Subject: Heavy robot arm for our casting cells

Hello,

We are a start-up that builds automated cells for machining engine castings. Our first customers have their halls ready, so the first arms must be at work there soon. After that we expect to need 40 a year. We want a six-axis industrial robot arm on a floor pedestal, with its hose package and a gripper for cylinder heads.

The arm must carry 210 kg at the tool flange, tool included, and reach 2696 mm from its vertical axis to the wrist centre. We need at least 100°/s from the three main axes and 150°/s from the wrist. Stations stand all round it, with no dead sector. The tool must tilt 110° either way and return to a taught point within 0.2 mm. The heads weigh 20 kg and measure 282 mm across the sides we grip. Each of these sides has a notch in its middle, 40 mm wide, 40 high and 15 deep; between them, the joint face has two 17 mm holes, 32 mm apart and 30 deep. Neither arm nor head may drop if power or air fails.

The halls run from 5 to 45 °C, with iron dust and coolant spray, so we ask for IP65. Eight M20 anchors are already set in each floor, on a 1190 mm circle. The pedestal may be 300 mm high, and everything together may weigh 1500 kg, because of the hall cranes. Bought tools must fit, so the flange is ISO 9409-1-125-6-M10.

Another supplier makes the controller cabinet. It gives 400 V, three servo channels of 20 A (63 A peak), three of 8 A (25 A peak), 24 V, and RS-485 for position data. Air is at 6 bar. A customer's fitter must be able to change a motor and set the zero again on site.

Our maker is a jobbing machine shop that works with a local foundry. It can't grind gear teeth, and won't build permanent moulds for so few arms.

Regards

---

**What 210 kg does at full stretch**

The payload weighs 2.06 kN. With the arm level, the flange lies 1150 + 1200 + 215 = 2565 mm from the shoulder, so the payload alone puts 5.3 kNm on it. I estimate the arm's moving mass at 460 kg, centred 1.2 m out, which adds 5.4 kNm. The shoulder must hold 10.7 kNm. The elbow carries 2.9 kNm from the payload and about 1.5 from the forearm and wrist, so 4.4 kNm. At the floor the moment is about 13 kNm, and I allow twice that for a hard stop.

**Link lengths**

The shoulder (A2) stands 350 mm ahead of the vertical axis (A1). The link arm is 1150 long, and the wrist centre lies 1200 ahead of the elbow (A3) and 41 below it. With the link arm at its lowest, 5° above level, the reach is 350 + 1150 cos 5° + 1201 = 2696 mm.

**A shoulder that 20 A can hold**

The main motors give 1.2 Nm per ampere, so 20 A makes 24 Nm and 63 A makes 75 Nm. Through a ratio of 260 at 80% efficiency, the shoulder gets 5.0 kNm. Holding 10.7 kNm unaided would take 51 Nm, or 43 A. Doubling the ratio instead would need 8700 rpm at 100°/s.

So a cylinder helps to pull the link arm upright. Its 60 mm bore and 40 mm rod leave 1571 mm². At 210 bar that pulls 33 kN on a lever of 190 mm, which takes 6.3 kNm and leaves 4.4 for the motor.

A coil spring loses. To rise from 26 to 33 kN over the 217 mm stroke it needs a rate of 32 N/mm, and so 810 mm of preload. The pivots come within 598 mm of each other. Two one-litre nitrogen accumulators fit beside the cylinder instead. The worst pressure, a fast stroke begun at 55 °C, is estimated at 286 bar, against a rupture disc of 390.

**Torque, axis by axis**

- A1 carries no weight. Its peak is 75 × 198 × 0.8 = 11.9 kNm. On an estimated 3300 kg m² it reaches 100°/s in half a second.
- A2 needs 4.4 kNm stretched out forward, and about 4.7 leaning fully back with the forearm level behind it. It needs most, about 5.0, with the link arm some 20° forward of upright and the forearm level behind, as the cylinder then pulls the same way as the load. It has 5.0.
- A3 needs 4.4 kNm and has 24 × 252 × 0.8 = 4.8.
- A4 and A5 have 1.25 and 1.28 kNm. A5 holds 2.06 kN up to 0.62 m from its axis, less the wrist's own weight.
- A6 is limited by its reducer to 0.90 kNm, which is 0.44 m of offset.

All six motors stay under 5000 rpm at the rated speeds. At 5000 the windings generate 362 V.

**Gear play at three metres**

The shop's hobbed gears leave 0.12 mm between teeth. On an output gear of 200 mm radius that would be 1.7 mm at the tool. The last stage of every axis is therefore a bought cycloidal reducer with its own main bearings. Our spur gears sit on the motor side. A1's play there shrinks by 55 and moves the tool by about 0.05 mm.

**More than a full circle**

A fixed stop pin would end A1 about 13° short of a half turn each way. The pin therefore slides 95 mm either way along a guide at the base's rear, pushed by buffers on the column. That allows ±185°.

A1's motor stands 172.5 mm behind the axis, so the reducer's 110 mm bore is free for cables. They hang in a 1.4 m loop below it, which spreads the twist to 132° a metre. The loop drops 175 mm below the base, so the pedestal is 250 high and open inside.

**Three wrist drives in a slim forearm**

The forearm ends 243 mm across, so two motors of 126 mm can't stand side by side there. A6's motor sits inside it. Those of A4 and A5 stand behind the elbow, where they also help to balance it, and drive through 20 mm shafts. A shaft of 943 mm would whirl at about 2700 rpm and must turn at 4900. A steady bearing near the middle leaves no span over 546 mm, which raises the limit at least threefold.

Spur gears bring the A4 and A5 drives onto hollow shafts round A6's. The tool swings in a fork that stays clear of the neck to 125°, with pads that meet at 126°. The last motor cable ends at A6's motor, so no motor cable crosses a wrist axis.

**Castings, plate and extrusion**

Base, column, link arm, neck and fork are sand-cast ductile iron. The column combines a motor well, gear rooms and reducer seats. Built from plate, its oil rooms would depend on many tight seams. Sand moulds suit 40 a year. They ask for draft, cores, and 3 to 6 mm of stock on machined faces. The forearm is aluminium, because iron with the same walls would weigh 2.6 times as much and the elbow has only a tenth to spare.

The pedestal is welded from S235 plate and faced afterwards. Motor housings are sawn from an aluminium extrusion, boxes and brackets are cut and bent sheet, and the two neck covers are printed.

**A grip that survives lost air**

Two bought toggle clamps give 160 Nm each. Each carries a crossbar that presses on both sides of the head's notch, and two 16 mm pins enter the head's holes. At 83 mm from the pivot, 160 Nm gives 1.9 kN a jaw. With friction of 0.15, the pair holds 580 N against a head's 196 N. The toggles stay past centre without air, and the two-coil valve stays put without current. Motor brakes hold the arm: the elbow's gives 48 × 252 = 12 kNm.

The gripper's air and signals run in an outer hose, which a spring draws back over 350 mm.

**Assembly and zero setting**

The pedestal is welded, faced and drilled first, and motors are built on the bench. The column is screwed to the base from below, and only then does the base go on the pedestal. Then come link arm, cylinder (pinned on empty, then pumped up), forearm, cables, wrist, hose package and gripper. At one set angle of each axis, a gauge pin on one link sinks into a machined notch on the next, so a fitter can restore the zero after changing a motor. The arm must be propped first, since the brake leaves with the motor. A prop alone won't hold A2, as the cylinder's 6.3 kNm outpulls the empty arm's 5.4 and can throw it up. So for A2 the forearm first goes out level on the side to which the link arm leans, which makes the weight fall that way, onto the prop. While the brake still holds its 12 kNm, the fitter lets the oil out through the filling coupling until the gauge reads 0. The cylinder then pulls with 0 bar × 1571 mm² = 0 kN, and only weight is left for the prop: at most 5.4 kNm from the arm and 5.3 from a full load on its flange. The prop must bear both, 10.7 kNm. The pump's valve stays open until the new motor's brake holds; then the fitter pumps the cylinder back to the pressure it had. The prop and the hand pump must come with the arm; neither is in the model yet.

**Check against the brief**

- Payload: missed in one pose at 45 °C, and not shown yet even at 20 °C. By rated torque A2 has 5.0 kNm for 5.0 and A3 4.8 for 4.4, on estimated masses, which must be worked out from the model before release. A3 has so little left that a full load's centre may lie only about 0.2 m ahead of the flange. A2 cuts that to about 0.15 m when it leans fully back, and to nothing with the forearm level behind a nearly upright link arm. In a hall at 5 °C the gas pulls a twentieth less, which leaves A2 almost nothing to spare leaning fully back, so that pose is to be tested cold. At 45 °C the gas pulls a twelfth more, which overloads A2 by about a twentieth in the nearly upright pose: a miss. A2 needs a stronger reducer of about 290:1, for 24 × 290 × 0.8 = 5.6 kNm and still 103°/s. Until then, with a full load the arm may only pass through that pose. To wait there it must stand on its brakes, of which A2's holds 48 × 260 = 12 kNm.
- Reach: met, 2696 mm, if A2's new stops take nothing at its low end.
- Speed: met; the slowest main axis gives 112°/s against 100 (103 with A2's stronger reducer), the slowest wrist axis 172 against 150.
- All-round work and tilt: met, ±185° against a half turn and ±125° against 110°, as long as A1's new stops take no more than 5° each way.
- Return within 0.2 mm: to be tested.
- 20 kg heads, 282 mm wide: the grip force is enough at rest, but leaves only 580 ÷ 20 − 9.8 = 19 m/s² for moves and stops that pull the head off its pins. Whether a brake stop stays below that must be worked out, and the seating is to be tested. The nest plate's four screws are sunk 1 mm under its face, so the cylinder head rests on the plate and the bars press 10 mm above its joint face. If it rested on screws that stood 8 mm proud, they would press only 2 mm above that face, where a chamfer could shed it.
- No drop without power or air: provided for, to be tested.
- 5 to 45 °C: to be tested. The cylinder's pressure is reckoned from 55 °C, but cold oil and hot motors are untried.
- IP65: to be tested.
- Floor anchors: they fit, with eight 22 mm holes on 1190 mm. Twice 13 kNm pulls one anchor with 4 × 26 ÷ (8 × 1.19) = 11 kN; the buyer has yet to say whether the floors hold that.
- Tool flange: met, six M10 on 125 mm and an 80 mm pilot.
- Pedestal: met, 250 mm of 300.
- Mass: met, 1308 kg of 1500 by estimate.
- Cabinet and air: met, at 20 and 8 A rated, 63 and 25 A peak, RS-485 and 6 bar. The 24 V must supply 6.6 A, which the cabinet's maker has to confirm.
- First arms soon: open, until the release and the lead times of castings and reducers are known.
- Motor change and zero setting on site: provided for once the prop and the hand pump are added, with A2's cylinder emptied before its motor comes off; to be tried. A6's motor is the awkward one, as it comes out only with the wrist off.

Weak spots remain. The end stops hold the drives' torque and an overrun at jog speed, but not one at full speed; the controller and brakes must prevent that. If they fail, the arm can break through. Here the design misses: A1 to A3 need stops and buffers sized for full load at full speed: 7.6 kJ on A1 (½ × 3300 × 2.15²), and the push of its motor on top. Their sizes and the range they cost are still to be worked out: A1 can spare 5° each way, but A2 nothing at its low end, or the arm misses its reach. Below that end the piston's seal has only some 10 mm of bore left, or 3°, so the cylinder's bore must grow with A2's buffers. The cable loops bend tightly and need a flex test. The cell's program must keep A4 and A6 from winding the outer hose round the wrist. The first columns and forks should be X-rayed for shrink holes. The cylinder's seals still need a pressure trial.

I haven't put the new stops, their buffers, the longer cylinder bore and A2's stronger reducer into the model that follows. They hold up its release.

design.py (build123d, millimetres) builds the pieces and their assembly, and ends with product, the parts list, where each made piece names the folder of its shop programs. Its other words: bodies: what moves as one, the first standing still; joins: how the copies of a body hold; joints: a tree, each at 0 in the pose drawn; stops: copies that meet at the end of a range; loops: pins that close a linkage; couples: gears, screws, belts and cables; followers: pushed along until they touch; springs: their two ends; order: each copy with the way it comes from, and how far; show: about six seconds of the product at work; stands: false if it is held, hung or bolted down; mounted: what a wall, door or bench holds; yearly: how many are made in a year; spec: the ratings, loads, sizes and flows of such a product; drives: what moves each axis; tools: tool points with their payload; harnesses: wires and cables with their ends, holds and runs, cut to length; tolerances: datums, sizes and fits that matter, by piece. Part 1 of 7:

FILE: design.py
"""Six-axis robot of 210 kg payload and 2696 mm reach, on its pedestal, with hose package and gripper."""

import math
from bisect import bisect
from collections import defaultdict, namedtuple
from contextlib import contextmanager
from copy import deepcopy
from functools import cache
from itertools import accumulate

from build123d import *


X, Y, Z = Vector(1, 0, 0), Vector(0, 1, 0), Vector(0, 0, 1)

# ---------------------------------------------------------------- Axes
# Each link has x forward, y to the robot's left and z up.
A2_OUT, A2_HEIGHT = 350, 675
LINK_LENGTH = 1150
FOREARM_LENGTH, A4_DROP = 1200, 41
FLANGE_REACH = 215
PAYLOAD_KG = 210
BASE_HEADING = -90
POSE = {"A1": 51, "A2": -53, "A3": 68.5, "A4": 80, "A5": -7, "A6": -19}
RANGE = {"A1": (-185, 185), "A2": (-140, -5), "A3": (-120, 155), "A4": (-350, 350), "A5": (-125, 125), "A6": (-350, 350)}
SPEED = {"A1": 123, "A2": 115, "A3": 112, "A4": 179, "A5": 172, "A6": 219}

# ---------------------------------------------------------------- Mastering
# At these angles the pin of a gauge cartridge on one link, pressed by the probe, sinks into a notch on the other.
# Every cartridge's seat and every notched face is machined to 0.1 from its axis's own seats, and the pin passes raw faces at 4 or more.
MASTERED_AT = {"A1": 0, "A2": -90, "A3": 90, "A4": 0, "A5": 0, "A6": 0}
SHORT_GAUGE, LONG_GAUGE, GAUGE_GAP, NOTCH_D = 35, 76, 1.5, 6  # from a cartridge's seat to the notched face
A1_GAUGE_R, A1_GAUGE_SCREWS, A1_GAUGE_PINS, A1_GAUGE_PIN = 258, (170, 190), (176, 184), (8, 70)
A2_GAUGE_R, A3_GAUGE_Y, A4_GAUGE_X, A5_GAUGE_X, A6_GAUGE_ANGLE = 230, -150, -228, -68, 126
A3_NOTCH_R, NOTCH_PAD_W, GAUGE_FLAT, GAUGE_RECESS = 170, 14, 24, (26, 10)
A4_GAUGE_BLOCK, A4_GAUGE_SCREWS = (16, 30, 45), (175, 185)

# ---------------------------------------------------------------- Shop sizes
PITCH = {3: 0.5, 4: 0.7, 5: 0.8, 6: 1, 8: 1.25, 10: 1.5, 12: 1.75, 16: 2, 20: 2.5, 24: 3}
CLEARANCE = {3: 3.4, 4: 4.5, 5: 5.5, 6: 6.6, 8: 9, 10: 11, 12: 13.5, 16: 17.5, 20: 22, 24: 25}
LEAD_IN = 0.5
SEAL_LEAD, MILLED_LEAD_L, TURNED_LEAD_L = 1.5, 2.6, 4  # the lead-in that a seal passes: 30 degrees where it is milled, 20 where it is turned
PILOT_PLAY, BEARING_FIT, PRESS, SHRINK = 0.04, 0.01, 0.02, 0.06  # a bearing's seats are k5 to m5, and J6 to N6
HUB_FIT, HOT_SHRINK = 0.04, 0.08  # of ground hubs over 30, and of a motor's end shield
STATOR_SHRINK = 0.0015  # of its diameter: the aluminium housing, put on at 200 C, grips the steel stack up to 150 C
MILLED_PLAY, KEYED_PLAY, GLUE_PLAY = 0.15, 0.05, 0.12  # of milled pilots that align no shaft, of a motor's shaft in its hub, and of a bonded seat
CASE_PLAY = 0.06  # of the three large reducers in their bores, H7/h7
O_RING_GROOVES = {2: (2.5, 1.5), 3: (4, 2.3)}  # cord: width and depth, for a squeeze of a quarter
DIAMOND_HEAD = 8  # of the wrist's and the gripper's diamond pins, whose shanks are as long as they are thick
EARTH_BOSS_D, EARTH_BOSS_H = 18, 2  # one for each earth lug, faced and kept free of paint
DRAFT = 2
STOCK = 3  # on the machined faces of castings; twice as much on those that lie along the pull

# ---------------------------------------------------------------- Pedestal
PEDESTAL_HEIGHT = 250
FLOOR_FLANGE_D, FLOOR_FLANGE_BORE, FLOOR_FLANGE_T = 1250, 1000, 20
ANCHOR_CIRCLE, ANCHOR_D, ANCHORS = 1190, 22, 8
DRUM_D, DRUM_WALL = 1044, 8
TOP_RING_D, TOP_RING_BORE, TOP_RING_T = 1050, 800, 28  # faced from plate of 30 after welding
RING_CHAMFER = 1  # on the cut edges that a hand or a cable meets

# ---------------------------------------------------------------- Base frame
FOOT_T, SILL_Z = 35, 16
FOOT_CIRCLE, FOOT_BOLT_SPREAD, FOOT_PIN_D = 940, 7.5, 20
BASE_TOP, BASE_DECK_Z, BASE_SEAT_D = 232, 198, 404
BASE_SHELL = ((SILL_Z, 378, 246, 412), (178, 238, 104, 392))  # height, reach in front, reach at the sides, half width
BASE_HOLLOW = ((-20, 346, 220, 398), (30, 344, 218, 394), (166, 226, 98, 377))
BASE_FOOT = ((412, 262), (412, 305), (305, 412), (240, 415), (225, 350), (350, 200))
BASE_SILL = ((381, 195), (412, 262), (412, 305), (305, 412), (240, 415))
FORK_POCKET_Y, FORK_POCKET_Z, FORK_POCKET_SIZE = 291, 128, (166, 68)
BASE_NOSE = ((56, 324, 147), (172, 314, 58), (222, 236, 56))  # height, reach, half width
BASE_NOSE_HOLLOW = ((50, 304, 128), (162, 295, 42), (196, 240, 38))
DECK_THREADS = ((-42, 330, 196, 10), (-30, 368, 186, 16))  # x, y, z and size: for fixtures and for lifting eyes
BOX_PAD_X, BOX_PAD_W, BOX_PAD_TOP = -384, 300, 200
CABLE_PORT_SIZE, CABLE_PORT_Z = (190, 130), 108
STOP_GUIDE_X, STOP_GUIDE_SIZE, STOP_GUIDE_SCREWS_AT, STOP_GUIDE_SUNK = -290, (80, 284, 33), (26, 125), 13
STOP_GUIDE_HEEL, STOP_DOWEL, STOP_DOWELS = 30, (20, 40), ((-50, 102), (-50, -102))  # two dowels in the heel take the stop's blow, 400 kN in shear
DOG_D, DOG_H, DOG_FOOT, DOG_PLAY, DOG_TRAVEL = 36, 80, (56, 10), 0.4, 95

# ---------------------------------------------------------------- Connector box
BOX_W, BOX_T = 370, 3
BOX_H, BOX_DEPTHS = 326, (76, 162)
BOX_LID_SIZE, BOX_LID_Y, BOX_LID_T = (300, 236), -56, 2
MOTOR_SOCKET_AT, MOTOR_SOCKET_SIZE, DATA_SOCKET_AT = (-50, 112), (112, 35), (70, 112)  # up the slope from its middle, and y
MOTOR_SOCKET_FLANGE, MOTOR_SOCKET_PITCH = (140, 44), (130, 32)  # with the cut-out, those of a size 24B bulkhead housing
AIR_INLETS, VALVE_SOCKET_AT = ((-62, 186), (-56, 218)), (-46, 256)
BOX_GROMMETS = {"column": (-64, 89, 27, 38), "arm": (-10, 89, 29, 40), "air": (52, 109, 24, 32)}  # y, z, bore and hole
LID_MARGIN, LID_GAP, LID_FOAM = 16, 1, (6, 1.5)
BOARD_SIZE, BOARD_T, BOARD_AT, STANDOFF_L = (190, 72), 1.6, (-48, 136), 8
BOARD_HOLES = [(x, y) for x in (-89, 0, 89) for y in (30, -30)]

# ---------------------------------------------------------------- Rotating column
# Rows: x, underside, top, left side (as -y), right side (as -y), fullness right and left, parting
COLUMN_ROWS = [(-512, 522, 682, -52, 205, (7, 5), 0), (-390, 490, 682, -74, 201, (7, 5), 0), (-310, 429, 682, -112, 188, (7, 5), 0),
               (-220, 388, 685, -142, 170, (7, 5), 0), (-96, 362, 698, -165, 150, (7, 4.5), 0), (37, 356, 738, -176, 122, (7, 4), 0),
               (130, 358, 806, -180, 102, (7, 3.5), 0), (240, 380, 876, -178, 94, (7, 3.2), 0), (310, 412, 899, -170, 93, (7, 3), 0),
               (578, 434, 904, -164, 93, (7, 3), 0)]
COLUMN_ENDS = dict(start=(72, 0.03, 0.2), end=(228, 0.15, 0.7))  # depth of the round end, and how much it narrows right and left
COLUMN_PATCHES = (-485, -420, -180, 75, 330, 505)
COLUMN_WALL = 13
SKIRT_R, SKIRT_Z = 245, 300
SKIRT_SHOULDER = ((SKIRT_R, 350), (240, 354), (238, 392), (205, 432), (100, 486), (0, 486))
GEAR_ROOM = ((214, 318), (214, 388), (186, 408))
DECK_TOP, CABLE_SEAL = 428, (120, 150, 12)
A1_FILLER_AT, A1_DRAIN_AT = (92, 30), (80, 139)
A1_MODULE, A1_PINION_TEETH, A1_WHEEL_TEETH, A1_GEAR_Z = 2.5, 30, 108, (372, 400)
A1_MOTOR_X, A1_MOTOR_Z = -A1_MODULE * (A1_PINION_TEETH + A1_WHEEL_TEETH) / 2, 495
WELL = ((-330, -90), (-290, -146), (-75, -124), (112, -52), (112, 70), (-70, 124), (-280, 112), (-330, 50))
COLUMN_WINDOW = ((-215, 640), (-90, 520), (-20, 520), (95, 665), (-60, 660))
A2_BARREL_D, A2_CASE_Y, A2_MOTOR_Y, A2_POCKET_D = 432, -100, 50, 290
A2_STOP_R, A2_STOP_ANGLES, A2_STOP_Y, A2_BUFFER_AT = (210, 274), (-2, 42), -154, (243, -130)
TAIL_PIVOT, TAIL_BOSS_D, TAIL_BOSS_Y, TAIL_PIN_D, TAIL_PIN_DEPTH = (-440, 610), 126, -210, 40, 56
TAIL_PORT, TAIL_PORT_D = (-345, 497), 130
SHOULDER_PAD, SHOULDER_PAD_AT, SHOULDER_PAD_FACING = (84, 44), (-84, -202, 419), (-0.29, -0.69, 0.67)
COLUMN_PADS = {"side": (-135, -240, 378, 0), "well": (18, 182, 480, 0), "eye": (130, 182, 690, 90), "tail": (-385, 102, 590, 115)}  # x, y, z, slope

# ---------------------------------------------------------------- Link arm
LINK_PARTING_Y = -250
LINK_HEAD_R = 166
LINK_WIDTHS = ((-130, 212), (30, 210), (130, 199), (290, 171), (500, 140), (720, 129), (930, 141))  # x, half width
# Rows: x, outer crown (as -y), its fall at the edge of the blank, inner face (as -y)
LINK_ROWS = ((-160, 372, 75, 160), (40, 386, 80, 160), (220, 402, 95, 168), (440, 414, 115, 204), (660, 414, 125, 232),
             (880, 392, 100, 226), (1040, 350, 36, 208), (1190, 307, 26, 205), (1350, 261, 15, 205))
LINK_BLANK_HALF = 260
LINK_FLANKS = ((110, 30), (0, 0), (-180, 18))  # from the parting, and how far the flank has drawn in there
LINK_EDGE_R = 20
LINK_WALL = 14
LINK_FOOT_Y, LINK_FOOT_R, LINK_FOOT_T = -150, 178, 36
FOOT_HAUNCH, FOOT_HAUNCH_LEAN = ((-140, 126), (50, 126), (270, 152), (270, 240), (-140, 240)), 14  # thickens each flank inward, toward the foot
# Ribs on the foot: one runs the lower flank out along the rim, one bears the ear's web under the rod end. Rows: y, rear end, front end, and both sides
FOOT_RIBS = (((-180, -76, 80, -160, -130), (-290, 56, 80, -186, -156)), ((-180, -70, 80, 130, 158), (-290, -24, 40, 130, 158)))
LINK_HEAD_Y, LINK_SEAT_R, LINK_HEAD_T = -200, 138, 30
LINK_ARCH = ((18, -225), (62, -160), (94, -80), (102, 0), (90, 95), (44, 140), (-20, 160))
LINK_OPENING_D, LINK_CAP_D, LINK_CAP_T, LINK_CAP_Y, LINK_CAP_TILT = 212, 254, 4, -310, 16
ROD_PIN_OUT, ROD_PIN_D, EAR_R, EAR_Y, EAR_RECESS = 195, 30, 60, -338, (78, -322)
BALANCER_Y, ROD_SLOT_W = -245, 60
ROD_BALL_W, ROD_PIN_SHANK = 50, 40  # the rod end lies between the pin's shoulder and a faced boss, clear of the cored cheeks
LINK_HOLE_AT, LINK_HOLE_D = (800, -226, 0), 44
LINK_VENT_AT, LINK_VENT_D = (141, -264, -199), 20
LINK_PADS, LINK_PAD_Y = (205, 880), -406
LINK_LUGS, LINK_LUG_R, LINK_LUG_Y = ((46, 60), (-165, -151)), (212, 272), -116
LUG_GUSSET, LUG_GUSSET_Y = ((138, 106), (200, 56), (268, 36)), (-198, -159)  # ties the front lug to the foot: how far out, and half its width there
HEAD_LUG_R, HEAD_LUG_ANGLES, HEAD_LUG_Y = (190, A3_NOTCH_R + LONG_GAUGE + STOCK), (173, 187), (-232, -140)
HEAD_RIB_L, HEAD_RIB_T, HEAD_RIBS_APART = 56, 10, 42
FIXTURE_SPAN = 36  # of the two M8 in the middle of each holder's pad
A2_GAUGE_ANGLE = sum(LINK_LUGS[1]) / 2
A2_NOTCH_ANGLE = A2_GAUGE_ANGLE - MASTERED_AT["A2"]

# ---------------------------------------------------------------- Forearm
FOREARM_REAR, FOREARM_FRONT, WRIST_D = -195, 768, 243
FOREARM_ROWS = [(FOREARM_REAR - 2 * STOCK, -210, 152, -72, 78, 7, 0), (-100, -206, 162, -69, 88, 6, 0), (0, -199, 166, -68, 96, 5, 0),
                (130, -190, 148, -70, 100, 4, 0), (260, -177, 116, -86, 102, 3.2, 0), (420, -163, 92, -108, 111, 2.5, 0),
                (570, -159, 80, -119, 119, 2.1, 0), (690, -162, 80, -122, 122, 2, 0), (FOREARM_FRONT + 2 * STOCK, -164, 82, -122, 122, 2, 0)]
FOREARM_WALL, FOREARM_MOUTH_D, FOREARM_MOUTH_L = 14, 202, 40
ELBOW_D, A3_CASE_Y, A3_MOTOR_Y = 343, -158, 72
A3_FLOOR_Y, INPUT_SEAL, A3_INPUT_WAIST = -80, (50, 72, 8), 36  # the A4 shaft crosses the input gear's waist
A3_STOP_R, A3_STOP_ANGLES, A3_STOP_Y, A3_BUFFER_AT = (160, 246), (-7, 42), -200, (215, -176)
WRIST_MODULE, WRIST_PINION_TEETH, WRIST_WHEEL_TEETH = 2, 21, 63
SHAFT_OFFSET = WRIST_MODULE * (WRIST_PINION_TEETH + WRIST_WHEEL_TEETH) / 2
STEADY_BEARING, STEADY_X, STEADY_SEAT_DEPTH, STEADY_BOSS_D, STEADY_WEB_T = (20, 37, 9), (205, 240), 12, 56, 16
GUARD_D, GUARD_WALL, GUARD_X = 32, 1, (220, 675)
TOP_PADS, TOP_PAD_Z = (-165, 212), 184
ARM_PADS = {"hose": (430, -98, 60, 152, 32), "spare": (289, -90, 101, 118, 45)}  # middle, length and tilt
ARM_PORTS_AT = ((300, -110, 32), (300, 98, -30))
HATCH_AT, HATCH_OPENING, HATCH_RIM, HATCH_T = (480, 124, -A4_DROP), (160, 90), 20, 4  # at the A6 motor's plugs
ELBOW_BOSS, ELBOW_BOSS_TOP = (52, 44), 182
CROWN, CROWN_H = ((222, -55), (585, -55), (596, 0), (585, 55), (222, 55), (212, 0)), 3
RIDGE = ((490, (-115, 48), (-80, 70)), (745, (-85, 42), (-82, 46)))  # runs out from the hose holder's pad: x, and the two edges of its top

# ---------------------------------------------------------------- Wrist, from its centre
MOTOR_PLATE_X, GEAR_CASE_X, GEAR_FLOOR_X, A4_CASE_X = FOREARM_FRONT - FOREARM_LENGTH, -408, -368, -350
WHEEL_X, WHEEL_W = {"A5": -405, "A4": -386}, 15
GEAR_ROOM_D, PINION_ROOM_D, GEAR_CASE_BORE = 140, 54, 78
NECK_RING = ((120, -265), (120, -240), (112, -219), (92, -206), (66, -203))
NECK_SEAT_X, NECK_FLANGE_T, NECK_FLANGE_R = -236, 16, 84
NECK_CONE = ((63, -218), (49, -90), (48, -30))
NECK_RIB_X, NECK_RIB_W, NECK_BOSS_X, NECK_BOSS_ANGLE, NECK_BOSS_D, NECK_RAISED = (-192, -66), 18, -128, 42, 22, 2.5
NECK_BORE, NECK_BORE_END, NECK_CORE_D, TUBE_BEARING, TUBE_BEARING_X = 81, -22, 76, (45, 85, 19), -150
# The wrist has three oil rooms, each with a filler and a drain, and each filled by measure to two thirds: the gear case with the A4 reducer;
# the neck's hub with the A5 reducer and the cheek's gears; the bridge with the A6 reducer. These seals part them.
TUBE_SEAL, TUBE_SEAL_X, CORE_SEAL, CORE_SEAL_X, CROSS_SEAL = (48, 85, 10), -226, (20, 32, 7), -365, (26, 47, 7)
HUB_R, HUB_FLANGE_R, HUB_LEFT, HUB_RIGHT = 64, 70, 58, -55
FORK_GAP, A5_RING_R, A5_CASE_Y, CHEEK_Y = 62, 113, 102, -112
ROUND_COVER_Y, OVAL_COVER_Y = 172, -150
CROSS_TEETH = 26
CROSS_SPAN = 2 * WRIST_MODULE * CROSS_TEETH
CROSS_BEARING, CROSS_BEARINGS_AT, CROSS_GEAR_AT = (20, 47, 14), (64, 132), (116, 130)
CHEEK_BEARING, CHEEK_SEAL_AT, IDLER_BEARING = (80, 100, 10), 70, (12, 32, 10)
TRUNNION_PILOT, TRUNNION_CIRCLE = 52, 65
SLIM_BEARING, PINION_BEARING, PINION_SEAL, TUBE_END_BEARING = (20, 32, 7), (20, 42, 12), (20, 35, 7), (40, 52, 7)
CHEEK_CIRCLES = ((-8, 82), (CROSS_SPAN, 52))
OVAL_SCREWS = [(x, s * z) for x, z in ((-66, 40), (0, 70), (68, 51), (134, 28)) for s in (1, -1)]
OVAL_DOWELS = ((-78, 0), (144, 0))
A6_CASE_X, A6_BARREL_R, A6_FACE_X = 160, 100, 198
BRIDGE_WEDGE = ((73, 15), (146, 104))
BRIDGE_RELIEF = (2 * HUB_FLANGE_R + 10, 26)  # bored round the neck's flange: diameter, and the y where it ends
# The neck meets a pad at 126 degrees and would reach the bridge's hollow at 130: a stroke of 7.5, of which the drive's peak of 29 kN takes about 4.5.
A5_PAD_MEETS, A5_IRON_MEETS = 126, 130
A5_PAD_SIZE, A5_PAD_T, A5_PAD_R, A5_PAD_PLAY, A5_PAD_X = (50, 40), 15, 10, 1, -107  # x: where it meets the neck
# Its pilots centre the A5 reducer's case and carrier, and a diamond pin clocks each. The carrier's nine screws, at 48 kN, hold 3560 Nm by friction.
A5_CASE_PIN_ANGLE, A5_CASE_PIN, A5_CARRIER_PIN_ANGLE, A5_CARRIER_PIN, ROUND_COVER_SCREWS = 90, 8, 60, 10, (45, 135, 225, 315)
A6_TAIL = (132, 50)  # the A6 reducer's case steps down to this diameter so far behind its face
SHAFT_D, SLEEVE_D = 20, 30
SPLINE, SPLINE_L, SPLINE_PLAY, SPLINE_BORE, SPLINE_NECK = (1, 18), 14, 0.06, 17, (15, 12)  # module and teeth; the neck lets the hob run out
SHIMS, SHIM_T = {14: 20, 20: 28, 42: 52}, 0.5  # DIN 988, bore: outside; picked to set each mitre gear's mesh
TOOL_FLANGE_D, TOOL_CIRCLE, TOOL_PILOT, TOOL_PILOT_L, TOOL_DOWEL = 160, 125, 80, 8, 10  # ISO 9409-1-125-6-M10
TOOL_RIM_D, TOOL_RIM_X = 188, (188, 201)
A6_CIRCLE, A6_DOWEL = 100, 8  # its twelve screws hold 2430 Nm by friction, and a diamond pin clocks the flange
Mitre = namedtuple("Mitre", "module teeth bore hub_d start end key")
BIG_MITRE, SMALL_MITRE = Mitre(2.5, 30, 42, 58, 30, 50, 6), Mitre(2, 20, 14, 26, 15, 31, 5)

# ---------------------------------------------------------------- Servomotors
# z runs from the mounting face to the rear. Both windings give 1.2 Nm an ampere, and so 362 V at 5000 rpm.
# The main motor has tooth coils with short ends; at its rated torque its air gap bears 16 kPa, which a shut, uncooled motor gives for long.
Motor = namedtuple("Motor", "name square groove pilot circle screw flange_t housing_end length stator_d rotor_d stack winding shield brake_d brake_l "
                            "front rear seal shaft tie_r tie socket_z rated peak amps holding")
MAIN_MOTOR = Motor("Main motor", 190, 65, 180, 215, 12, 22, 190, 230, 150, 110, (39, 119), 11, (133, 151), 124, 42,
                   (35, 62, 14), (25, 52, 15), (35, 52, 7), (32, 58, 42), 81, 6, 210, 24, 75, 20, 48)
WRIST_MOTOR = Motor("Wrist motor", 126, 38, 110, 130, 8, 18, 224, 238, 96, 58, (40, 120), 16, (140, 155), 78, 34,
                    (25, 47, 12), (20, 42, 12), (25, 40, 7), (SHAFT_D, 40, 30), 59, 5, 206, 9.5, 30, 8, 16)
MOTOR_PILOT_L, MOTOR_SPIGOT_L, TIE_ANGLES, MAIN_CAP_AF, MAIN_CAP_FLAT, CAP_KNOB = 4, 3, (67.5, 112.5, 247.5, 292.5), 166, 82, (38, 8)
STATOR_PIN_D, STATOR_PIN_IN = 6, 3
TIE_PORT_PLAY = 1  # of a tie bolt in the extrusion's port
# A circlip locates the front bearing. The rear one slides in its seat, where a wave spring preloads both and takes up tolerance and heat.
BEARING_HUB_WALL, FRONT_HUB_L, SLIDING_FIT = 5, 7, 0.02
CIRCLIPS, CIRCLIP_PLAY = {62: (2, 65, 5.5), 47: (1.75, 49.5, 4.4)}, 0.1  # DIN 472, bore: thickness, groove and breadth
WAVE_SPRING_H, WAVE_SPRING_T, WAVE_SPRING_W, WAVE_SPRING_N = 4, 0.6, 4, 240  # fitted height, strip and force
BRAKE_PLATE_T, BRAKE_DISC_ROOM = 2, 8
WRIST_MOTOR_SEAMS, SEAM_W, SEAM_DEPTH = (122, 180), 1.5, 0.5  # stator, brake and plug sections are one extrusion
Socket = namedtuple("Socket", "name d square circle hole pins y")  # pins: the circle of its solder cups; y: its place on the motor's flat
SOCKETS = {MAIN_MOTOR: (Socket("Power socket", 40, 40, 48, 26, 17, 18), Socket("Signal socket", 23, 28, 32, 18, 11, -23)),
           WRIST_MOTOR: tuple(Socket("Angled socket", 17, 28, 32, 18, 11, y) for y in (16, -16))}  # for power, and for the resolver
SOCKET_FLANGE_T, SOCKET_BACK = 3, 8
RESOLVER_D, RESOLVER_GAP_D, RESOLVER_BORE, RESOLVER_Z = 52, 32, 12, (206, 222)

# ---------------------------------------------------------------- Cycloidal reducers
# z runs from the output face to the rear. bolts: rows of (circle, angles) on each of the carrier's three posts.
Reducer = namedtuple("Reducer", "axis ratio torque kg carrier_d body_d flange_d flange length spigot hollow circle screw angles bolt bolts")
WRIST_SCREW_ANGLES = tuple(a + 14 * k for a in (27, 207) for k in range(10))
A5_SCREW_ANGLES = tuple(a for a in range(0, 360, 15) if a not in (A5_CASE_PIN_ANGLE, *ROUND_COVER_SCREWS))  # on the steel flange they hold 7000 Nm by friction
A6_SCREW_ANGLES = tuple(a + half for half in (0, 180) for a in (0, 36, 68, 112, 144))
REDUCERS = {r.axis: r for r in (
    Reducer("A1", 55, 4900, 108, 380, 420, 490, (33, 68), 128, 140, 140, 456, 12, tuple(range(10, 360, 20)), 16, ((320, (-18, -6, 6, 18)),)),
    Reducer("A2", 260, 5000, 66, 290, 340, 410, (20, 50), 125, 100, 40, 376, 12, tuple(range(0, 360, 24)), 16, ((244, (-7, 7)), (176, (-10, 10)))),
    Reducer("A3", 252, 4900, 38, 230, 270, 330, (18, 42), 112, 100, 36, 300, 10, tuple(range(0, 360, 24)), 16, ((176, (-19, 0, 19)),)),
    Reducer("A4", 55, 1300, 24, 168, 200, 242, (29, 114), 118, 100, 64, 222, 10, WRIST_SCREW_ANGLES, 8, ((146, (-45, -15, 15, 45)),)),
    Reducer("A5", 56, 1300, 13, 148, 176, 216, (44, 62), 85, 82, 30, 196, 8, A5_SCREW_ANGLES, 10, ((110, (-18, 0, 18)),)),
    Reducer("A6", 131, 900, 8, 124, 156, 200, (20, 38), 62, 63, 22, 178, 8, A6_SCREW_ANGLES, 8, ((A6_CIRCLE, (-45, -15, 15, 45)),)))}
SPIGOT_L, GEAR_EFFICIENCY, A1_FLUTE = 5, 0.8, (30, 10)

# ---------------------------------------------------------------- Counterbalance; z runs from its rear pivot
# Charged at 20 C to 166 bar with the link arm upright, it pulls with 26 kN; at rest at the end of its 217 stroke with 33 kN at 210 bar.
# There it takes 6.3 of the 10.7 kNm that arm and payload lay on A2. A fast stroke ends at 247 bar, and from 55 C at 286 bar and 45 kN: 73% of the burst pressure.
OIL_BAR, BURST_BAR, GAS_BAR = 286, 390, 150
EYE_D, EYE_W, EYE_FLAT = 137, 66, 57
EYE_NECK_D, EYE_WELD, BARREL_WELD = 52, 8, 6  # both seams are bevelled so deep: a stroke changes their stress by 14 MPa at most
EYE_BEARING = (40, 80, 23)
BARREL_D, BARREL_Z = 76, (80, 440)
BARREL_BORE, PISTON_L, PISTON_RIM, SEAL_GAP = 60, 36, 4, 0.15
PISTON_SEAL, PISTON_GUIDE, ROD_SEAL, ROD_BUSH = (50, 60, 7), (57, 60, 9.5), (40, 50, 7), (40, 44, 30)
BONDED_SEALS, BONDED_SEAL_T = {10: 16, 18: 26}, 1.5  # thread: outside
BARREL_RELIEF, GLAND_RING_Z, BACK_UP_T = (62, 352), 426, 1.5
GLAND_D, GLAND_Z, ROD_D, ROD_L = 110, (410, 492), 40, 394
# The rod is ground h6 under its chrome, and is 40 f7 once plated and polished. Hard chrome is bright, and can't take the cylinder's colour
ROD_PLAY, ROD_CHROME_UM, ROD_RA = 0.03, 25, 0.2
ROD_GROUND_D = ROD_D - ROD_PLAY - 2 * ROD_CHROME_UM / 1000
ROD_BUSH_PLAY, ROD_SEAL_LIP = 0.05, 0.5  # of the pressed-in bush over its nominal bore, and how far the seal's free lips stand out
ROD_END_REACH, GLAND_CIRCLE = 80, 93
MANIFOLD_Z, MANIFOLD_D, MANIFOLD_W = (344, 388), 110, 50
ACCUMULATOR_OUT, ACCUMULATOR_D, ACCUMULATOR_L = 108, 130, 182

# ---------------------------------------------------------------- Hose package
Holder = namedtuple("Holder", "bore d width height span")
HOSE_HOLDER, CONDUIT_HOLDER, HOSE_GUIDE = Holder(74, 112, 40, 58, 128), Holder(53, 82, 34, 44, 96), Holder(75.6, 112, 40, 58, 128)
GUIDE_TUBE_D, GUIDE_TUBE_WALL, GUIDE_TUBE_GRIP, GUIDE_TUBE_SEAMS = 82, 2, 10, (-105, 40, 185)
BRACKET_T, ELBOW_CONDUIT_D = 5, 44
PROTECTOR_D, PROTECTOR_AT, PROTECTOR_WAY = 117, (-340, -400, 452), (8, -4, -3)
SIDE_BRACKET_Z, SIDE_HOLDERS = 350, ((-100, -350), (-172, -440))
WELL_BRACKET_Z, WELL_BUSH_AT = 636, (10, 15)
HOSE_EYE_X, HOSE_EYE_TURN, HOSE_EYE_Z, HOSE_EYE_D = 55, 39, 760, 128
HOSE_BOX = ((440, -85), (-170, -85), (-315, 43), (-315, 235), (-170, 350), (440, 350))
HOSE_BOX_TOP, HOSE_BOX_BROW, HOSE_BOX_T = 318, (380, 302), 2
WRIST_HOSE_D, WRIST_HOSE_SPAN, WRIST_HOSE_YAW, WRIST_HOSE_RIB = 75, (-555, 925), -2.5, 92
SPRING_GUIDE, WRIST_HOSE_WALL = HOSE_GUIDE._replace(bore=95), 4
HOSE_REST = namedtuple("Rest", "square length span")(20, 60, 40)
HOSE_GUIDES_AT, HOSE_ENTRY, HOSE_TRAVEL, HOSE_RING_D, HOSE_RING_W = (-160, -45), (400, 273), 350, 100, 22
RETURN_SPRING = dict(wire=5.5, outer=90, active_coils=12, free_length=515, fitted_length=HOSE_GUIDES_AT[1] - HOSE_GUIDES_AT[0] + HOSE_TRAVEL)
COVER_LUG, COVER_LUGS_X, COVER_LUG_Y = (16, 30), (-110, 130), 122
BUFFER_D, BUFFER_L, A1_BUFFER_R, A1_STOP_T = 44, 26, 295, 20

# ---------------------------------------------------------------- Gripper; z runs from the tool flange
# Each jaw presses with 1.9 kN, which holds a cylinder head of 20 kg three times over.
ADAPTER_L, ADAPTER_FLANGE_T, ADAPTER_TUBE_D, ADAPTER_CIRCLE = 100, 16, 80, 60
GRIPPER_PLATE, GRIPPER_PLATE_R, NEST_PLATE, NEST_Z = (250, 180, 25), 20, (230, 110, 15), 250
POST_D, POSTS_AT, NEST_PINS_AT = 20, (42, 38), ((-16, 0), (16, 0))
SPARE_HOLES_AT, NEST_SLOT, NEST_SLOTS_AT = ((62, 66), (85, 66), (108, 66), (108, 44), (85, 22)), (48, 12), (80, 34)  # for other castings' stops and rests
CLAMP_SIZE, CLAMP_Z, CLAMP_PIVOT_Z, CLAMP_SCREWS = (60, 70), (-35, 215), 192, (-24, -8, 8, 24)
JAW_D, JAW_L, JAW_Z, JAW_EYE_R, JAW_OPEN = 28, 270, 275, 22, 60
COLLAR_D, COLLAR_T, STALK_D, STALK_END, WRIST_HOLDER_AT = 188, 12, 30, 370, (-95, 240)


# ================================================================ Modelling aids
def facing(origin, normal, x=None):
    """The plane at origin that looks along normal."""
    normal = Vector(normal)
    return Plane(Vector(origin), x_dir=x if x is not None else (Y if abs(normal.X) > 0.999 else (X - normal * normal.X)), z_dir=normal)


def side(y, x=0, z=0):
    """The plane of a side view at y: its coordinates are x and z, and it looks to the right."""
    return Plane((x, y, z), x_dir=X, z_dir=-Y)


def level(z):
    return Plane.XY.offset(z)


def across(x, y=0, z=0):
    """The plane of a cross-section at x: its coordinates are y and z."""
    return Plane((x, y, z), x_dir=Y, z_dir=X)


def polar(r, degrees):
    return r * math.cos(math.radians(degrees)), r * math.sin(math.radians(degrees))


def spaced(count, first=0):
    return [first + 360 * k / count for k in range(count)]


def on_circle(at, d, angles):
    return [at.from_local_coords(polar(d / 2, a)) for a in angles]


def corners(u, v):
    return [(u, v), (-u, v), (-u, -v), (u, -v)]


def polygon(points, at=Plane.XY, r=0):
    face = Face(Wire.make_polygon([Vector(p) for p in points]))
    if face.normal_at().Z < 0:
        face = Face(Wire.make_polygon([Vector(p) for p in reversed(points)]))
    return at * (face.fillet_2d(r, face.vertices()) if r else face)


def rectangle(w, h, at=Plane.XY, r=0):
    return polygon(corners(w / 2, h / 2), at, r)


def circle(d, at=Plane.XY):
    return Face(Wire.make_circle(d / 2, at))


def egg(first, second, at=Plane.XY):
    """Two circles (x, radius) and their tangents."""
    (a, p), (b, q) = first, second
    lean = math.degrees(math.acos((p - q) / (b - a)))
    rim = lambda x, r, angle: Vector(x, 0) + Vector(polar(r, angle))
    return at * Face(Wire([Edge.make_three_point_arc(rim(a, p, lean), rim(a, p, 180), rim(a, p, -lean)), Edge.make_line(rim(a, p, -lean), rim(b, q, -lean)),
                           Edge.make_three_point_arc(rim(b, q, -lean), rim(b, q, 0), rim(b, q, lean)), Edge.make_line(rim(b, q, lean), rim(a, p, lean))]))


def slot(length, width, at=Plane.XY):
    return egg(((width - length) / 2, width / 2), ((length - width) / 2, width / 2), at)


def spin(profile, at=Plane.XY, mode=Mode.ADD, blend=None, arc=360):
    """Revolves the points (radius, height) about the plane's normal. blend: {index of a corner: its radius}."""
    face = Face(Wire.make_polygon([Vector(p) for p in profile]))
    for k, r in (blend or {}).items():
        face = face.fillet_2d(r, [face.vertices().sort_by_distance((*profile[k], 0))[0]])
    return revolve(Plane(at.origin, x_dir=at.x_dir, z_dir=-at.y_dir) * face, Axis(at.origin, at.z_dir), arc, mode=mode)


def barrel(d, start, end, at=Plane.XY, mode=Mode.ADD, bore=0, draft=0):
    """A cylinder or ring along the plane's normal, which narrows from start to end by its draft."""
    less = abs(end - start) * math.tan(math.radians(draft))
    return spin([(bore / 2, start), (d / 2, start), (d / 2 - less, end), (bore / 2, end)], at, mode)


def bead(d, z, width):
    """A raised seam round a barrel."""
    spin([(d / 2 - 0.5, z - width / 2), (d / 2 + 1, z - width / 4), (d / 2 + 1, z + width / 4), (d / 2 - 0.5, z + width / 2)])


def section(x, y0, y1, z0, z1, n, mid, slope):
    """The outline across X at x: y0 to y1 wide at height mid, z0 to z1 high. n: 2 is an ellipse, 6 nearly square."""
    y, half, edges = (y0 + y1) / 2, (y1 - y0) / 2, []
    for high, power in zip((z1 - mid, z0 - mid), n):
        lean = min(slope * abs(high), 0.6 * half)
        turns = [k * math.pi / 400 for k in range(401)]
        rise = [abs(math.sin(t)) ** (2 / power) if 0 < k < 400 else 0 for k, t in enumerate(turns)]
        fine = [Vector(x, y + (half - lean * r) * math.copysign(abs(math.cos(t)) ** (2 / power), math.cos(t)), mid + high * r) for t, r in zip(turns, rise)]
        run = [0, *accumulate(math.hypot((b.Y - a.Y) / half, (b.Z - a.Z) / high) for a, b in zip(fine, fine[1:]))]
        spots = [(bisect(run, s := run[-1] * k / 14) - 1, s) for k in range(1, 14)]
        points = [fine[0], *(fine[i] + (fine[i + 1] - fine[i]) * ((s - run[i]) / (run[i + 1] - run[i])) for i, s in spots), fine[-1]]
        ways = [Vector(0, -lean, way * high) * (run[-1] / 14 / math.hypot(lean / half, 1)) for way in (1, -1)]
        edges.append(Edge.make_spline(points, ways, parameters=list(range(15)), scale=False))
    return Wire(edges)


def rounded(row, depth, right, left):
    """Rows that close an end as a barrel about Z, which narrows at its tip."""
    x, y0, y1, z0, z1, n, mid = row
    y, out = (y0 + y1) / 2, []
    for f in (0.2, 0.3, 0.4, 0.5, 0.6, 0.7, 0.8, 0.87, 0.93, 0.97, 0.99, 1):
        low, high = 1 - (1 - f) ** 2 * left, 1 - (1 - f) ** 2 * right
        out.append((x + depth * (1 - math.sqrt(1 - f * f)), y + (y0 - y) * f, y + (y1 - y) * f, mid + (z0 - mid) * low, mid + (z1 - mid) * high, n, mid))
    return out


def even(rows, count):
    """Rows at steps that close up toward the ends, on curves that pass through the given ones without overshoot."""
    flat = [(*r[:5], *(r[5] if isinstance(r[5], tuple) else (r[5], r[5])), r[6]) for r in rows]
    steps = [math.hypot(b[0] - a[0], max(abs(v - u) for u, v in zip(a[1:5], b[1:5]))) for a, b in zip(flat, flat[1:])]
    rates = [[(v - u) / h for u, v in zip(a, b)] for a, b, h in zip(flat, flat[1:], steps)]
    slopes = [rates[0], *([2 * p * q / (p + q) if p * q > 0 else 0 for p, q in zip(a, b)] for a, b in zip(rates, rates[1:])), rates[-1]]
    out = []
    for i in range(count):
        s, k = sum(steps) * (i / (count - 1) - 0.11 * math.sin(math.tau * i / (count - 1))), 0
        while k < len(steps) - 1 and s > steps[k]:
            s, k = s - steps[k], k + 1
        t, h = s / steps[k], steps[k]
        r = [(1 + 2 * t) * (1 - t) ** 2 * a + t * (1 - t) ** 2 * h * p + t * t * (3 - 2 * t) * b + t * t * (t - 1) * h * q
             for a, b, p, q in zip(flat[k], flat[k + 1], slopes[k], slopes[k + 1])]
        out.append((*r[:5], (r[5], r[6]), r[7]))
    return out


def sculpt(rows, wall=0, start=None, end=None, count=24, patches=(), ruled=False):
    """A smooth body through rows of a side view. start, end: its round ends. patches: the x at which its faces are parted.
    With wall: the room inside it."""
    if wall:
        near = lambda k: (rows[max(k - 1, 0)], rows[min(k + 1, len(rows) - 1)])
        slope = lambda k, i: (near(k)[1][i] - near(k)[0][i]) / (near(k)[1][0] - near(k)[0][0])
        rows = [(r[0], *(r[i] + wall * math.hypot(1, slope(k, i)) * (1 if i % 2 else -1) for i in range(1, 5)), *r[5:]) for k, r in enumerate(rows)]
    if start:
        rows = rounded((rows[0][0] + wall, *rows[0][1:]), start[0] - wall, *start[1:]) + rows[1:]
    if end:
        rows = rows[:-1] + rounded((rows[-1][0] - wall, *rows[-1][1:]), wall - end[0], *end[1:])[::-1]
    rows = even(rows, count)
    pairs = [(rows[max(k - 1, 0)], rows[min(k + 1, len(rows) - 1)]) for k in range(len(rows))]
    steep = [min(math.hypot(1, max(abs(b[1] - a[1]), abs(b[2] - a[2])) / (b[0] - a[0])), 4) for a, b in pairs]
    body = Solid.make_loft([side(0) * section(*r, math.tan(math.radians(1.5)) * s) for r, s in zip(rows, steep)], ruled)
    faces = body.faces()
    for x in patches:
        faces = [deepcopy(half) for face in faces for half in face.split(across(x), Keep.BOTH) if half]
    return Solid(Shell(faces)) if patches else body


def sector(at, r0, r1, a0, a1):
    """A lug's outline between two radii and two angles."""
    return at * Face(Wire([Edge.make_line(polar(r0, a0), polar(r1, a0)), Edge.make_three_point_arc(polar(r1, a0), polar(r1, (a0 + a1) / 2), polar(r1, a1)),
                           Edge.make_line(polar(r1, a1), polar(r0, a1)), Edge.make_three_point_arc(polar(r0, a1), polar(r0, (a0 + a1) / 2), polar(r0, a0))]))


def lug(at, r0, r1, a0, a1, height):
    """A cast lug with its draft."""
    less = abs(height) * math.tan(math.radians(1.5))
    turn = math.degrees(less / r0)
    loft([sector(at, r0 - less, r1 + less, a0 - turn, a1 + turn), sector(at.offset(height), r0, r1, a0, a1)], ruled=True)


def seat(at, *steps, sealed=False):
    """Bores (diameter, depth) into the face that looks along the plane's normal, each with its lead-in. sealed: an O-ring enters the first."""
    points, top = [(0, 0)], 0
    for d, depth in steps:
        wide, long = (SEAL_LEAD, MILLED_LEAD_L) if sealed and not top else (LEAD_IN, LEAD_IN)
        points += [(d / 2 + wide, -top), (d / 2, -top - long), (d / 2, -depth)]
        top = depth
    spin([*points, (0, -top)], at, Mode.SUBTRACT)


def bearing_seat(size):
    return size[1] - BEARING_FIT, size[2]


def faced(outline, height=4 * STOCK):
    """Takes the stock off above an outline."""
    extrude(outline, height, mode=Mode.SUBTRACT)


Groove = namedtuple("Groove", "at circles cord gap", defaults=(0,))  # an O-ring's, round circles (x, radius) in a row; gap: between the two faces


def groove_line(g, more=0):
    circles = [(x, r + more) for x, r in g.circles]
    if not circles[1:]:
        return circle(2 * circles[0][1], g.at)
    leans = [math.degrees(math.acos((p - q) / (b - a))) for (a, p), (b, q) in zip(circles, circles[1:])]
    turns = [360 - leans[0], *leans, *(-lean for lean in leans[::-1])]
    arcs = [[X * x + Vector(polar(r, angle)) for angle in (a, (a + b) / 2, b)] for (x, r), a, b in zip(circles + circles[-2:0:-1], turns, turns[1:])]
    return g.at * Face(Wire([edge for arc, after in zip(arcs, arcs[1:] + arcs[:1]) for edge in (Edge.make_three_point_arc(*arc), Edge.make_line(arc[-1], after[0]))]))


def cut_groove(g):
    width, depth = O_RING_GROOVES[g.cord]
    extrude(groove_line(g, width / 2) - groove_line(g, -width / 2), depth - g.gap, dir=-g.at.z_dir, mode=Mode.SUBTRACT)


Turned = namedtuple("Turned", "outside inside blend", defaults=((), None))


def stepped(start, *steps, inside=False):
    """The profile (radius, z) of diameters that each run up to a z, with the edges broken."""
    way, points = -1 if inside else 1, []
    for k, (d, end) in enumerate(steps):
        first, last = k == 0 or way * (d - steps[k - 1][0]) > 2.2 * LEAD_IN, k == len(steps) - 1 or way * (d - steps[k + 1][0]) > 2.2 * LEAD_IN
        points += [(d / 2 - way * LEAD_IN, start), (d / 2, start + LEAD_IN)] if first else [(d / 2, start)]
        points += [(d / 2, end - LEAD_IN), (d / 2 - way * LEAD_IN, end)] if last else [(d / 2, end)]
        start = end
    return points


def bevelled(points, end, wide=SEAL_LEAD, long=TURNED_LEAD_L):
    """A stepped profile with a larger chamfer at its low (-1) or high (1) end."""
    (tip, z), (r, _), *rest = points[::-end]
    return [(r + math.copysign(wide, tip - r), z), (r, z - end * long), *rest][::-end]


def turn(shape, at=Plane.XY):
    """Revolves a turned shape. A bore that doesn't run through ends at radius 0."""
    low, high, inside = shape.outside[0][1], shape.outside[-1][1], list(shape.inside)
    inside = ([] if inside and inside[0][1] == low else [(0, low)]) + inside + ([] if inside and inside[-1][1] == high else [(0, high)])
    spin([*shape.outside, *inside[::-1]], at, blend=shape.blend)


Hole = namedtuple("Hole", "at along d depth kind tap thread pitch", defaults=("drill", 0, 0, 0))


def drilled(points, along, d, depth, kind="drill"):
    """Holes of one size. kind: drill, ream, or flat for counterbores and spot faces."""
    return [Hole(Vector(p), Vector(along), d, depth, kind) for p in points]


def tapped(points, along, size, length, pitch=None):
    pitch = pitch or PITCH[size]
    return [Hole(Vector(p), Vector(along), round(size - pitch + 0.01, 1), length + 3 * pitch, "tap", size, length, pitch) for p in points]


def spotted(points, along, d, above=6):
    """Spot faces whose floors lie at the points."""
    return drilled([Vector(p) - Vector(along) * above for p in points], along, d, above, "flat")


def spot_face(at, d=EARTH_BOSS_D, above=2 * STOCK):
    return spotted([at.origin], -at.z_dir, d, above)


def notched(at):
    """A mastering notch: a cone of 90 degrees over a small hole."""
    return drilled([at.origin], -at.z_dir, NOTCH_D / 3, NOTCH_D / 2, "notch")


def drill(holes):
    mouth = lambda h: facing(h.at - h.along * 0.02, h.along)
    add([Solid.make_cylinder(h.d / 2, h.depth + 0.02, mouth(h)) for h in holes] + [Solid.make_cylinder(h.tap / 2, h.thread + 0.02, mouth(h)) for h in holes if h.tap]
        + [Solid.make_cone(NOTCH_D / 2, 0.5, NOTCH_D / 2 - 0.5, mouth(h)) for h in holes if h.kind == "notch"], mode=Mode.SUBTRACT)


Key = namedtuple("Key", "width height length sunk")
KEYS = {"5x5x12": Key(5, 5, 12, 3), "6x6x14": Key(6, 6, 14, 3.5), "10x8x32": Key(10, 8, 32, 5)}  # DIN 6885 A

def keyseat_plane(name, d, z):
    return facing((d / 2 - KEYS[name].sunk, 0, z), X, Z)


def keyseats(seats):
    """Seats (key, shaft diameter, z) on the +x side of a shaft."""
    for name, d, z in seats:
        extrude(slot(KEYS[name].length, KEYS[name].width, keyseat_plane(name, d, z)), 20, mode=Mode.SUBTRACT)


def keyway_top(width, bore):
    return bore / 2 + {5: 2.3, 6: 2.8, 10: 3.3}[width]


def keyway(width, bore, start, end):
    top = keyway_top(width, bore)
    extrude(polygon([(0, -width / 2), (top, -width / 2), (top, width / 2), (0, width / 2)], level(start)), end - start, mode=Mode.SUBTRACT)


BACKLASH = 0.06  # off each tooth; the flanks are finish-hobbed and not ground


def flank(module, teeth, backlash=BACKLASH):
    """Radius and half the tooth's angle at four places up an involute flank of 20 degrees."""
    pitch = module * teeth / 2
    base, root = pitch * math.cos(math.radians(20)), pitch - 1.25 * module
    involute = lambda r: math.tan(a := math.acos(min(1, base / r))) - a
    return [(r, (math.pi * module / 2 - backlash) / (2 * pitch) + involute(pitch) - involute(r)) for r in (root, max(base, pitch - module), pitch, pitch + module)]


def gear_outline(module, teeth, at=Plane.XY, backlash=BACKLASH):
    edges, steps = [], flank(module, teeth, backlash)
    for a in spaced(teeth):
        rise, fall = ([polar(r, a + s * math.degrees(half)) for r, half in steps] for s in (-1, 1))
        edges += [Edge.make_line(*rise[:2]), Edge.make_three_point_arc(*rise[1:]), Edge.make_line(rise[3], fall[3]), Edge.make_three_point_arc(*fall[:0:-1]),
                  Edge.make_line(fall[1], fall[0]), Edge.make_line(fall[0], polar(steps[0][0], a + 360 / teeth - math.degrees(steps[0][1])))]
    return at * Face(Wire(edges))


SPLINE_REACH = SPLINE_L + SPLINE_NECK[1]


def spline_neck(tip):
    return SPLINE_NECK[0], tip + SPLINE_L, tip + SPLINE_REACH


def cut_spline(tip):
    """The short splined head at a shaft's low end, and the neck behind it."""
    d, start, end = spline_neck(tip)
    barrel(SHAFT_D + 1, start, end, mode=Mode.SUBTRACT, bore=d)
    cut_teeth(*SPLINE, tip, start, SPLINE_PLAY)


def spline_way():
    """The outline of the broach for the splined bores."""
    _, (_, root), pitch, (tip, top) = flank(*SPLINE, 0)
    steps = [(SPLINE_BORE / 2 + 0.05, root), pitch, ((pitch[0] + tip) / 2, 0.58 * pitch[1] + 0.42 * top), (tip + 0.25, 0.6 * top)]
    return [polar(r, a + s * math.degrees(half)) for a in spaced(SPLINE[1]) for s in (-1, 1) for r, half in steps[::-s]]


def splined_hub(shape):
    start, end = shape.outside[0][1], shape.outside[-1][1]
    with BuildPart() as hub:
        turn(shape)
        extrude(polygon(spline_way(), level(start)), end - start, mode=Mode.SUBTRACT)
    return hub.part


Strip = namedtuple("Strip", "at path t radius span")


def fold(strip):
    """Sheet bent along a path, which is its middle surface, and spread along the plane's normal."""
    path = [Vector(p) for p in strip.path]
    ways = [(b - a).normalized() for a, b in zip(path, path[1:])]
    pairs = list(zip([ways[0], *ways], [*ways, ways[-1]]))
    mitres = [Z.cross(a + b) / (1 + a.dot(b)) * strip.t / 2 for a, b in pairs]
    face = polygon([p + m for p, m in zip(path, mitres)] + [p - m for p, m in zip(path, mitres)][::-1])
    for p, m, (a, b) in list(zip(path, mitres, pairs))[1:-1]:
        inward = m * math.copysign(1, a.cross(b).Z)
        for corner, r in ((p + inward, strip.radius), (p - inward, strip.radius + strip.t)):
            face = face.fillet_2d(r, [face.vertices().sort_by_distance(corner)[0]])
    extrude(strip.at.offset(strip.span[0]) * face, strip.span[1] - strip.span[0], dir=strip.at.z_dir)


def pierce(outline, depth=12):
    extrude(outline, depth, both=True, mode=Mode.SUBTRACT)


def shifted(at, x, y):
    return facing(at.from_local_coords((x, y)), at.z_dir, at.x_dir)


def spots(at, points):
    return [at.from_local_coords(tuple(p)) for p in points]


# ================================================================ Where the joints' parts meet
# Each reducer's output face, in the frames of the two links that it joins
A1_FACE = facing((0, 0, BASE_TOP), Z, X)
A2_ON_COLUMN, A2_ON_LINK = facing((A2_OUT, LINK_FOOT_Y, A2_HEIGHT), Y, X), facing((0, LINK_FOOT_Y, 0), Y, -X)
A3_ON_LINK, A3_ON_FOREARM = facing((LINK_LENGTH, LINK_HEAD_Y, 0), Y, X), facing((0, LINK_HEAD_Y, 0), Y, X)
A4_FACE, A5_FACE, A6_FACE = facing((NECK_SEAT_X, 0, 0), -X, Z), facing((0, HUB_LEFT, 0), Y, X), facing((A6_FACE_X, 0, 0), -X, Y)
# Each motor's mounting face; its sockets lie on the plane's x side
MOTOR_SEATS = {"A1": facing((A1_MOTOR_X, 0, A1_MOTOR_Z), Z, Y), "A2": facing((A2_OUT, A2_MOTOR_Y, A2_HEIGHT), Y, -Z), "A3": facing((0, A3_MOTOR_Y, 0), Y, X),
               "A4": facing((FOREARM_REAR, 0, SHAFT_OFFSET - A4_DROP), -X, Y), "A5": facing((FOREARM_REAR, 0, -SHAFT_OFFSET - A4_DROP), -X, Y),
               "A6": facing((MOTOR_PLATE_X - MOTOR_PILOT_L, 0, 0), -X, Y)}


def case_bolts(axis, face, z):
    return on_circle(face.offset(z), REDUCERS[axis].circle, REDUCERS[axis].angles)


def carrier_bolts(axis, face, z=0):
    return [p for d, angles in REDUCERS[axis].bolts for p in on_circle(face.offset(z), d, [post + a for post in spaced(3) for a in angles])]


def a1_gauge_pins(z):
    """They pass the reducer's flange with play, and tie the gauge's holder to the column itself."""
    return on_circle(level(z), REDUCERS["A1"].circle - 4, A1_GAUGE_PINS)


def a5_case_pin(face):
    return on_circle(face, REDUCERS["A5"].circle, [A5_CASE_PIN_ANGLE])


def a5_carrier_pin(face):
    return on_circle(face, REDUCERS["A5"].bolts[0][0], [A5_CARRIER_PIN_ANGLE])


def motor_bolts(motor, face, z=0):
    return on_circle(face.offset(z), motor.circle, spaced(4, 45))


def pair(at, span, z=0):
    return on_circle(at.offset(z), span, (0, 180))


def radial(at, r, angle, z=0):
    """The plane that looks outward from a barrel about the plane's normal."""
    return facing(at.from_local_coords((*polar(r, angle), z)), at.from_local_coords(polar(1, angle)) - at.origin, at.z_dir)


def buffer_seats(at, root, top, angles, place):
    """Places on the two drafted flanks of a stop lug."""
    (r, y), out = place, []
    for angle, way in zip(angles, (-1, 1)):
        on_flank = lambda y: radial(at, r, angle + way * math.degrees((y - top) * math.tan(math.radians(1.5)) / root), -y)
        normal = (on_flank(y - 1).origin - on_flank(y).origin).cross(on_flank(y).z_dir).normalized() * way
        out.append(facing(on_flank(y).origin, normal))
    return out


def stud_holes(seats, size, length, pitch=None):
    return [h for at in seats for h in tapped([at.origin], -at.z_dir, size, length, pitch)]


def buffer_holes(seats):
    return stud_holes(seats, 8, 14)


def plug_holes(seats, wall):
    return [h._replace(depth=wall) for h in stud_holes(seats, 18, 14, 1.5)]


def small_plug_holes(seats, wall):
    return [h._replace(depth=wall) for h in stud_holes(seats, 10, 11, 1)]


def gauge_hole(at, through):
    return [h._replace(depth=through) for h in stud_holes([at], 8, 10)]


def earth_boss(seat, mode=Mode.ADD):
    barrel(EARTH_BOSS_D, -2 * STOCK, STOCK, seat, mode, draft=5)


def earth_holes(seat):
    return stud_holes([seat], 6, 13)


def holder_holes(at, holder):
    return tapped(pair(at, holder.span), -at.z_dir, 6, 12)


def fixture_holes(at):
    return tapped(pair(at, FIXTURE_SPAN), -at.z_dir, 8, 10)


# ================================================================ Base frame
def base_plan(z, front, flank, half):
    a, b, c, d = (Vector(x, y, z) for x, y in corners(flank, half))
    return Face(Wire([Edge.make_line(a, b), Edge.make_three_point_arc(b, (-front, 0, z), c), Edge.make_line(c, d), Edge.make_three_point_arc(d, (front, 0, z), a)]))


def base_crown(z, r):
    rim = lambda angle: (*polar(r, angle), z)
    return Face(Wire([Edge.make_three_point_arc(rim(a), rim((a + b) / 2), rim(b)) for a, b in ((70, 110), (110, 250), (250, 290), (290, 430))]))


@cache
def base_body():
    """The outside as cast."""
    half_sill = [*BASE_SILL, *((-x, y) for x, y in BASE_SILL[::-1])]
    with BuildPart() as base:
        loft([base_plan(*row) for row in BASE_SHELL], ruled=True)
        loft([base_plan(*BASE_SHELL[1]), base_crown(BASE_TOP - 8, BASE_SEAT_D / 2 + 6)], ruled=True)
        barrel(BASE_SEAT_D, BASE_TOP - 20, BASE_TOP + STOCK, draft=DRAFT)
        extrude(polygon(half_sill + [(-x, -y) for x, y in half_sill], level(SILL_Z), 20), FOOT_T - SILL_Z, taper=DRAFT)
        for sx, sy in corners(1, 1):
            extrude(polygon([(sx * x, sy * y) for x, y in BASE_FOOT], facing((0, 0, SILL_Z), -Z), 20), SILL_Z + STOCK, taper=DRAFT)
        loft([polygon([(190, -w), (x, -w), (x, w), (190, w)], level(z)) for z, x, w in BASE_NOSE], ruled=True)
        loft([polygon([(x, -w), (-140, -w), (-140, w), (x, w)], level(z))
              for z, x, w in ((SILL_Z, BOX_PAD_X, BOX_PAD_W / 2 + 6), (BOX_PAD_TOP, BOX_PAD.from_local_coords((0, 0, BOX_PAD_TOP - SILL_Z)).X, BOX_PAD_W / 2))], ruled=True)
    return base.part


@cache
def base_room():
    """The core: the hollow, the fork pockets and the cable port."""
    with BuildPart() as room:
        loft([base_plan(*row) for row in BASE_HOLLOW], ruled=True)
        loft([base_plan(*BASE_HOLLOW[-1]), base_crown(BASE_DECK_Z, BASE_SEAT_D / 2 - 14)], ruled=True)
        loft([polygon([(170, -w), (x, -w), (x, w), (170, w)], level(z)) for z, x, w in BASE_NOSE_HOLLOW], ruled=True)
        barrel(REDUCERS["A1"].spigot - 2 * STOCK, BASE_DECK_Z - 10, BASE_TOP + 40)
        for y in (FORK_POCKET_Y, -FORK_POCKET_Y):
            extrude(rectangle(*FORK_POCKET_SIZE, across(0, y, FORK_POCKET_Z), 12), 340, both=True)
        extrude(rectangle(*CABLE_PORT_SIZE, across(-180, 0, CABLE_PORT_Z), 20), -230)
    return room.part


BOX_PAD = Plane((BOX_PAD_X, 0, SILL_Z)).rotated((0, 1, 0))  # the connector box leans with the pad's draft
FOOT_BOLTS = on_circle(Plane.XY, FOOT_CIRCLE, [a + s * FOOT_BOLT_SPREAD for a in spaced(4, 45) for s in (1, -1)])
FOOT_PINS = on_circle(Plane.XY, FOOT_CIRCLE, spaced(4, 45))
BOX_BOLTS = [(0, y, z + 114) for y, z in corners(MOTOR_SOCKET_AT[1], 38)]
BOX_EARTHS = [(0, -MOTOR_SOCKET_AT[1], z) for z in (101, 127)]
BASE_CLAMPS = [facing((-285, y, CABLE_PORT_Z + CABLE_PORT_SIZE[1] / 2), -Z, X) for y, *_ in BOX_GROMMETS.values()]
STOP_GUIDE_SEAT = facing((STOP_GUIDE_X, 0, BOX_PAD_TOP - STOCK), Z, X)
STOP_GUIDE_SCREWS = corners(*STOP_GUIDE_SCREWS_AT)
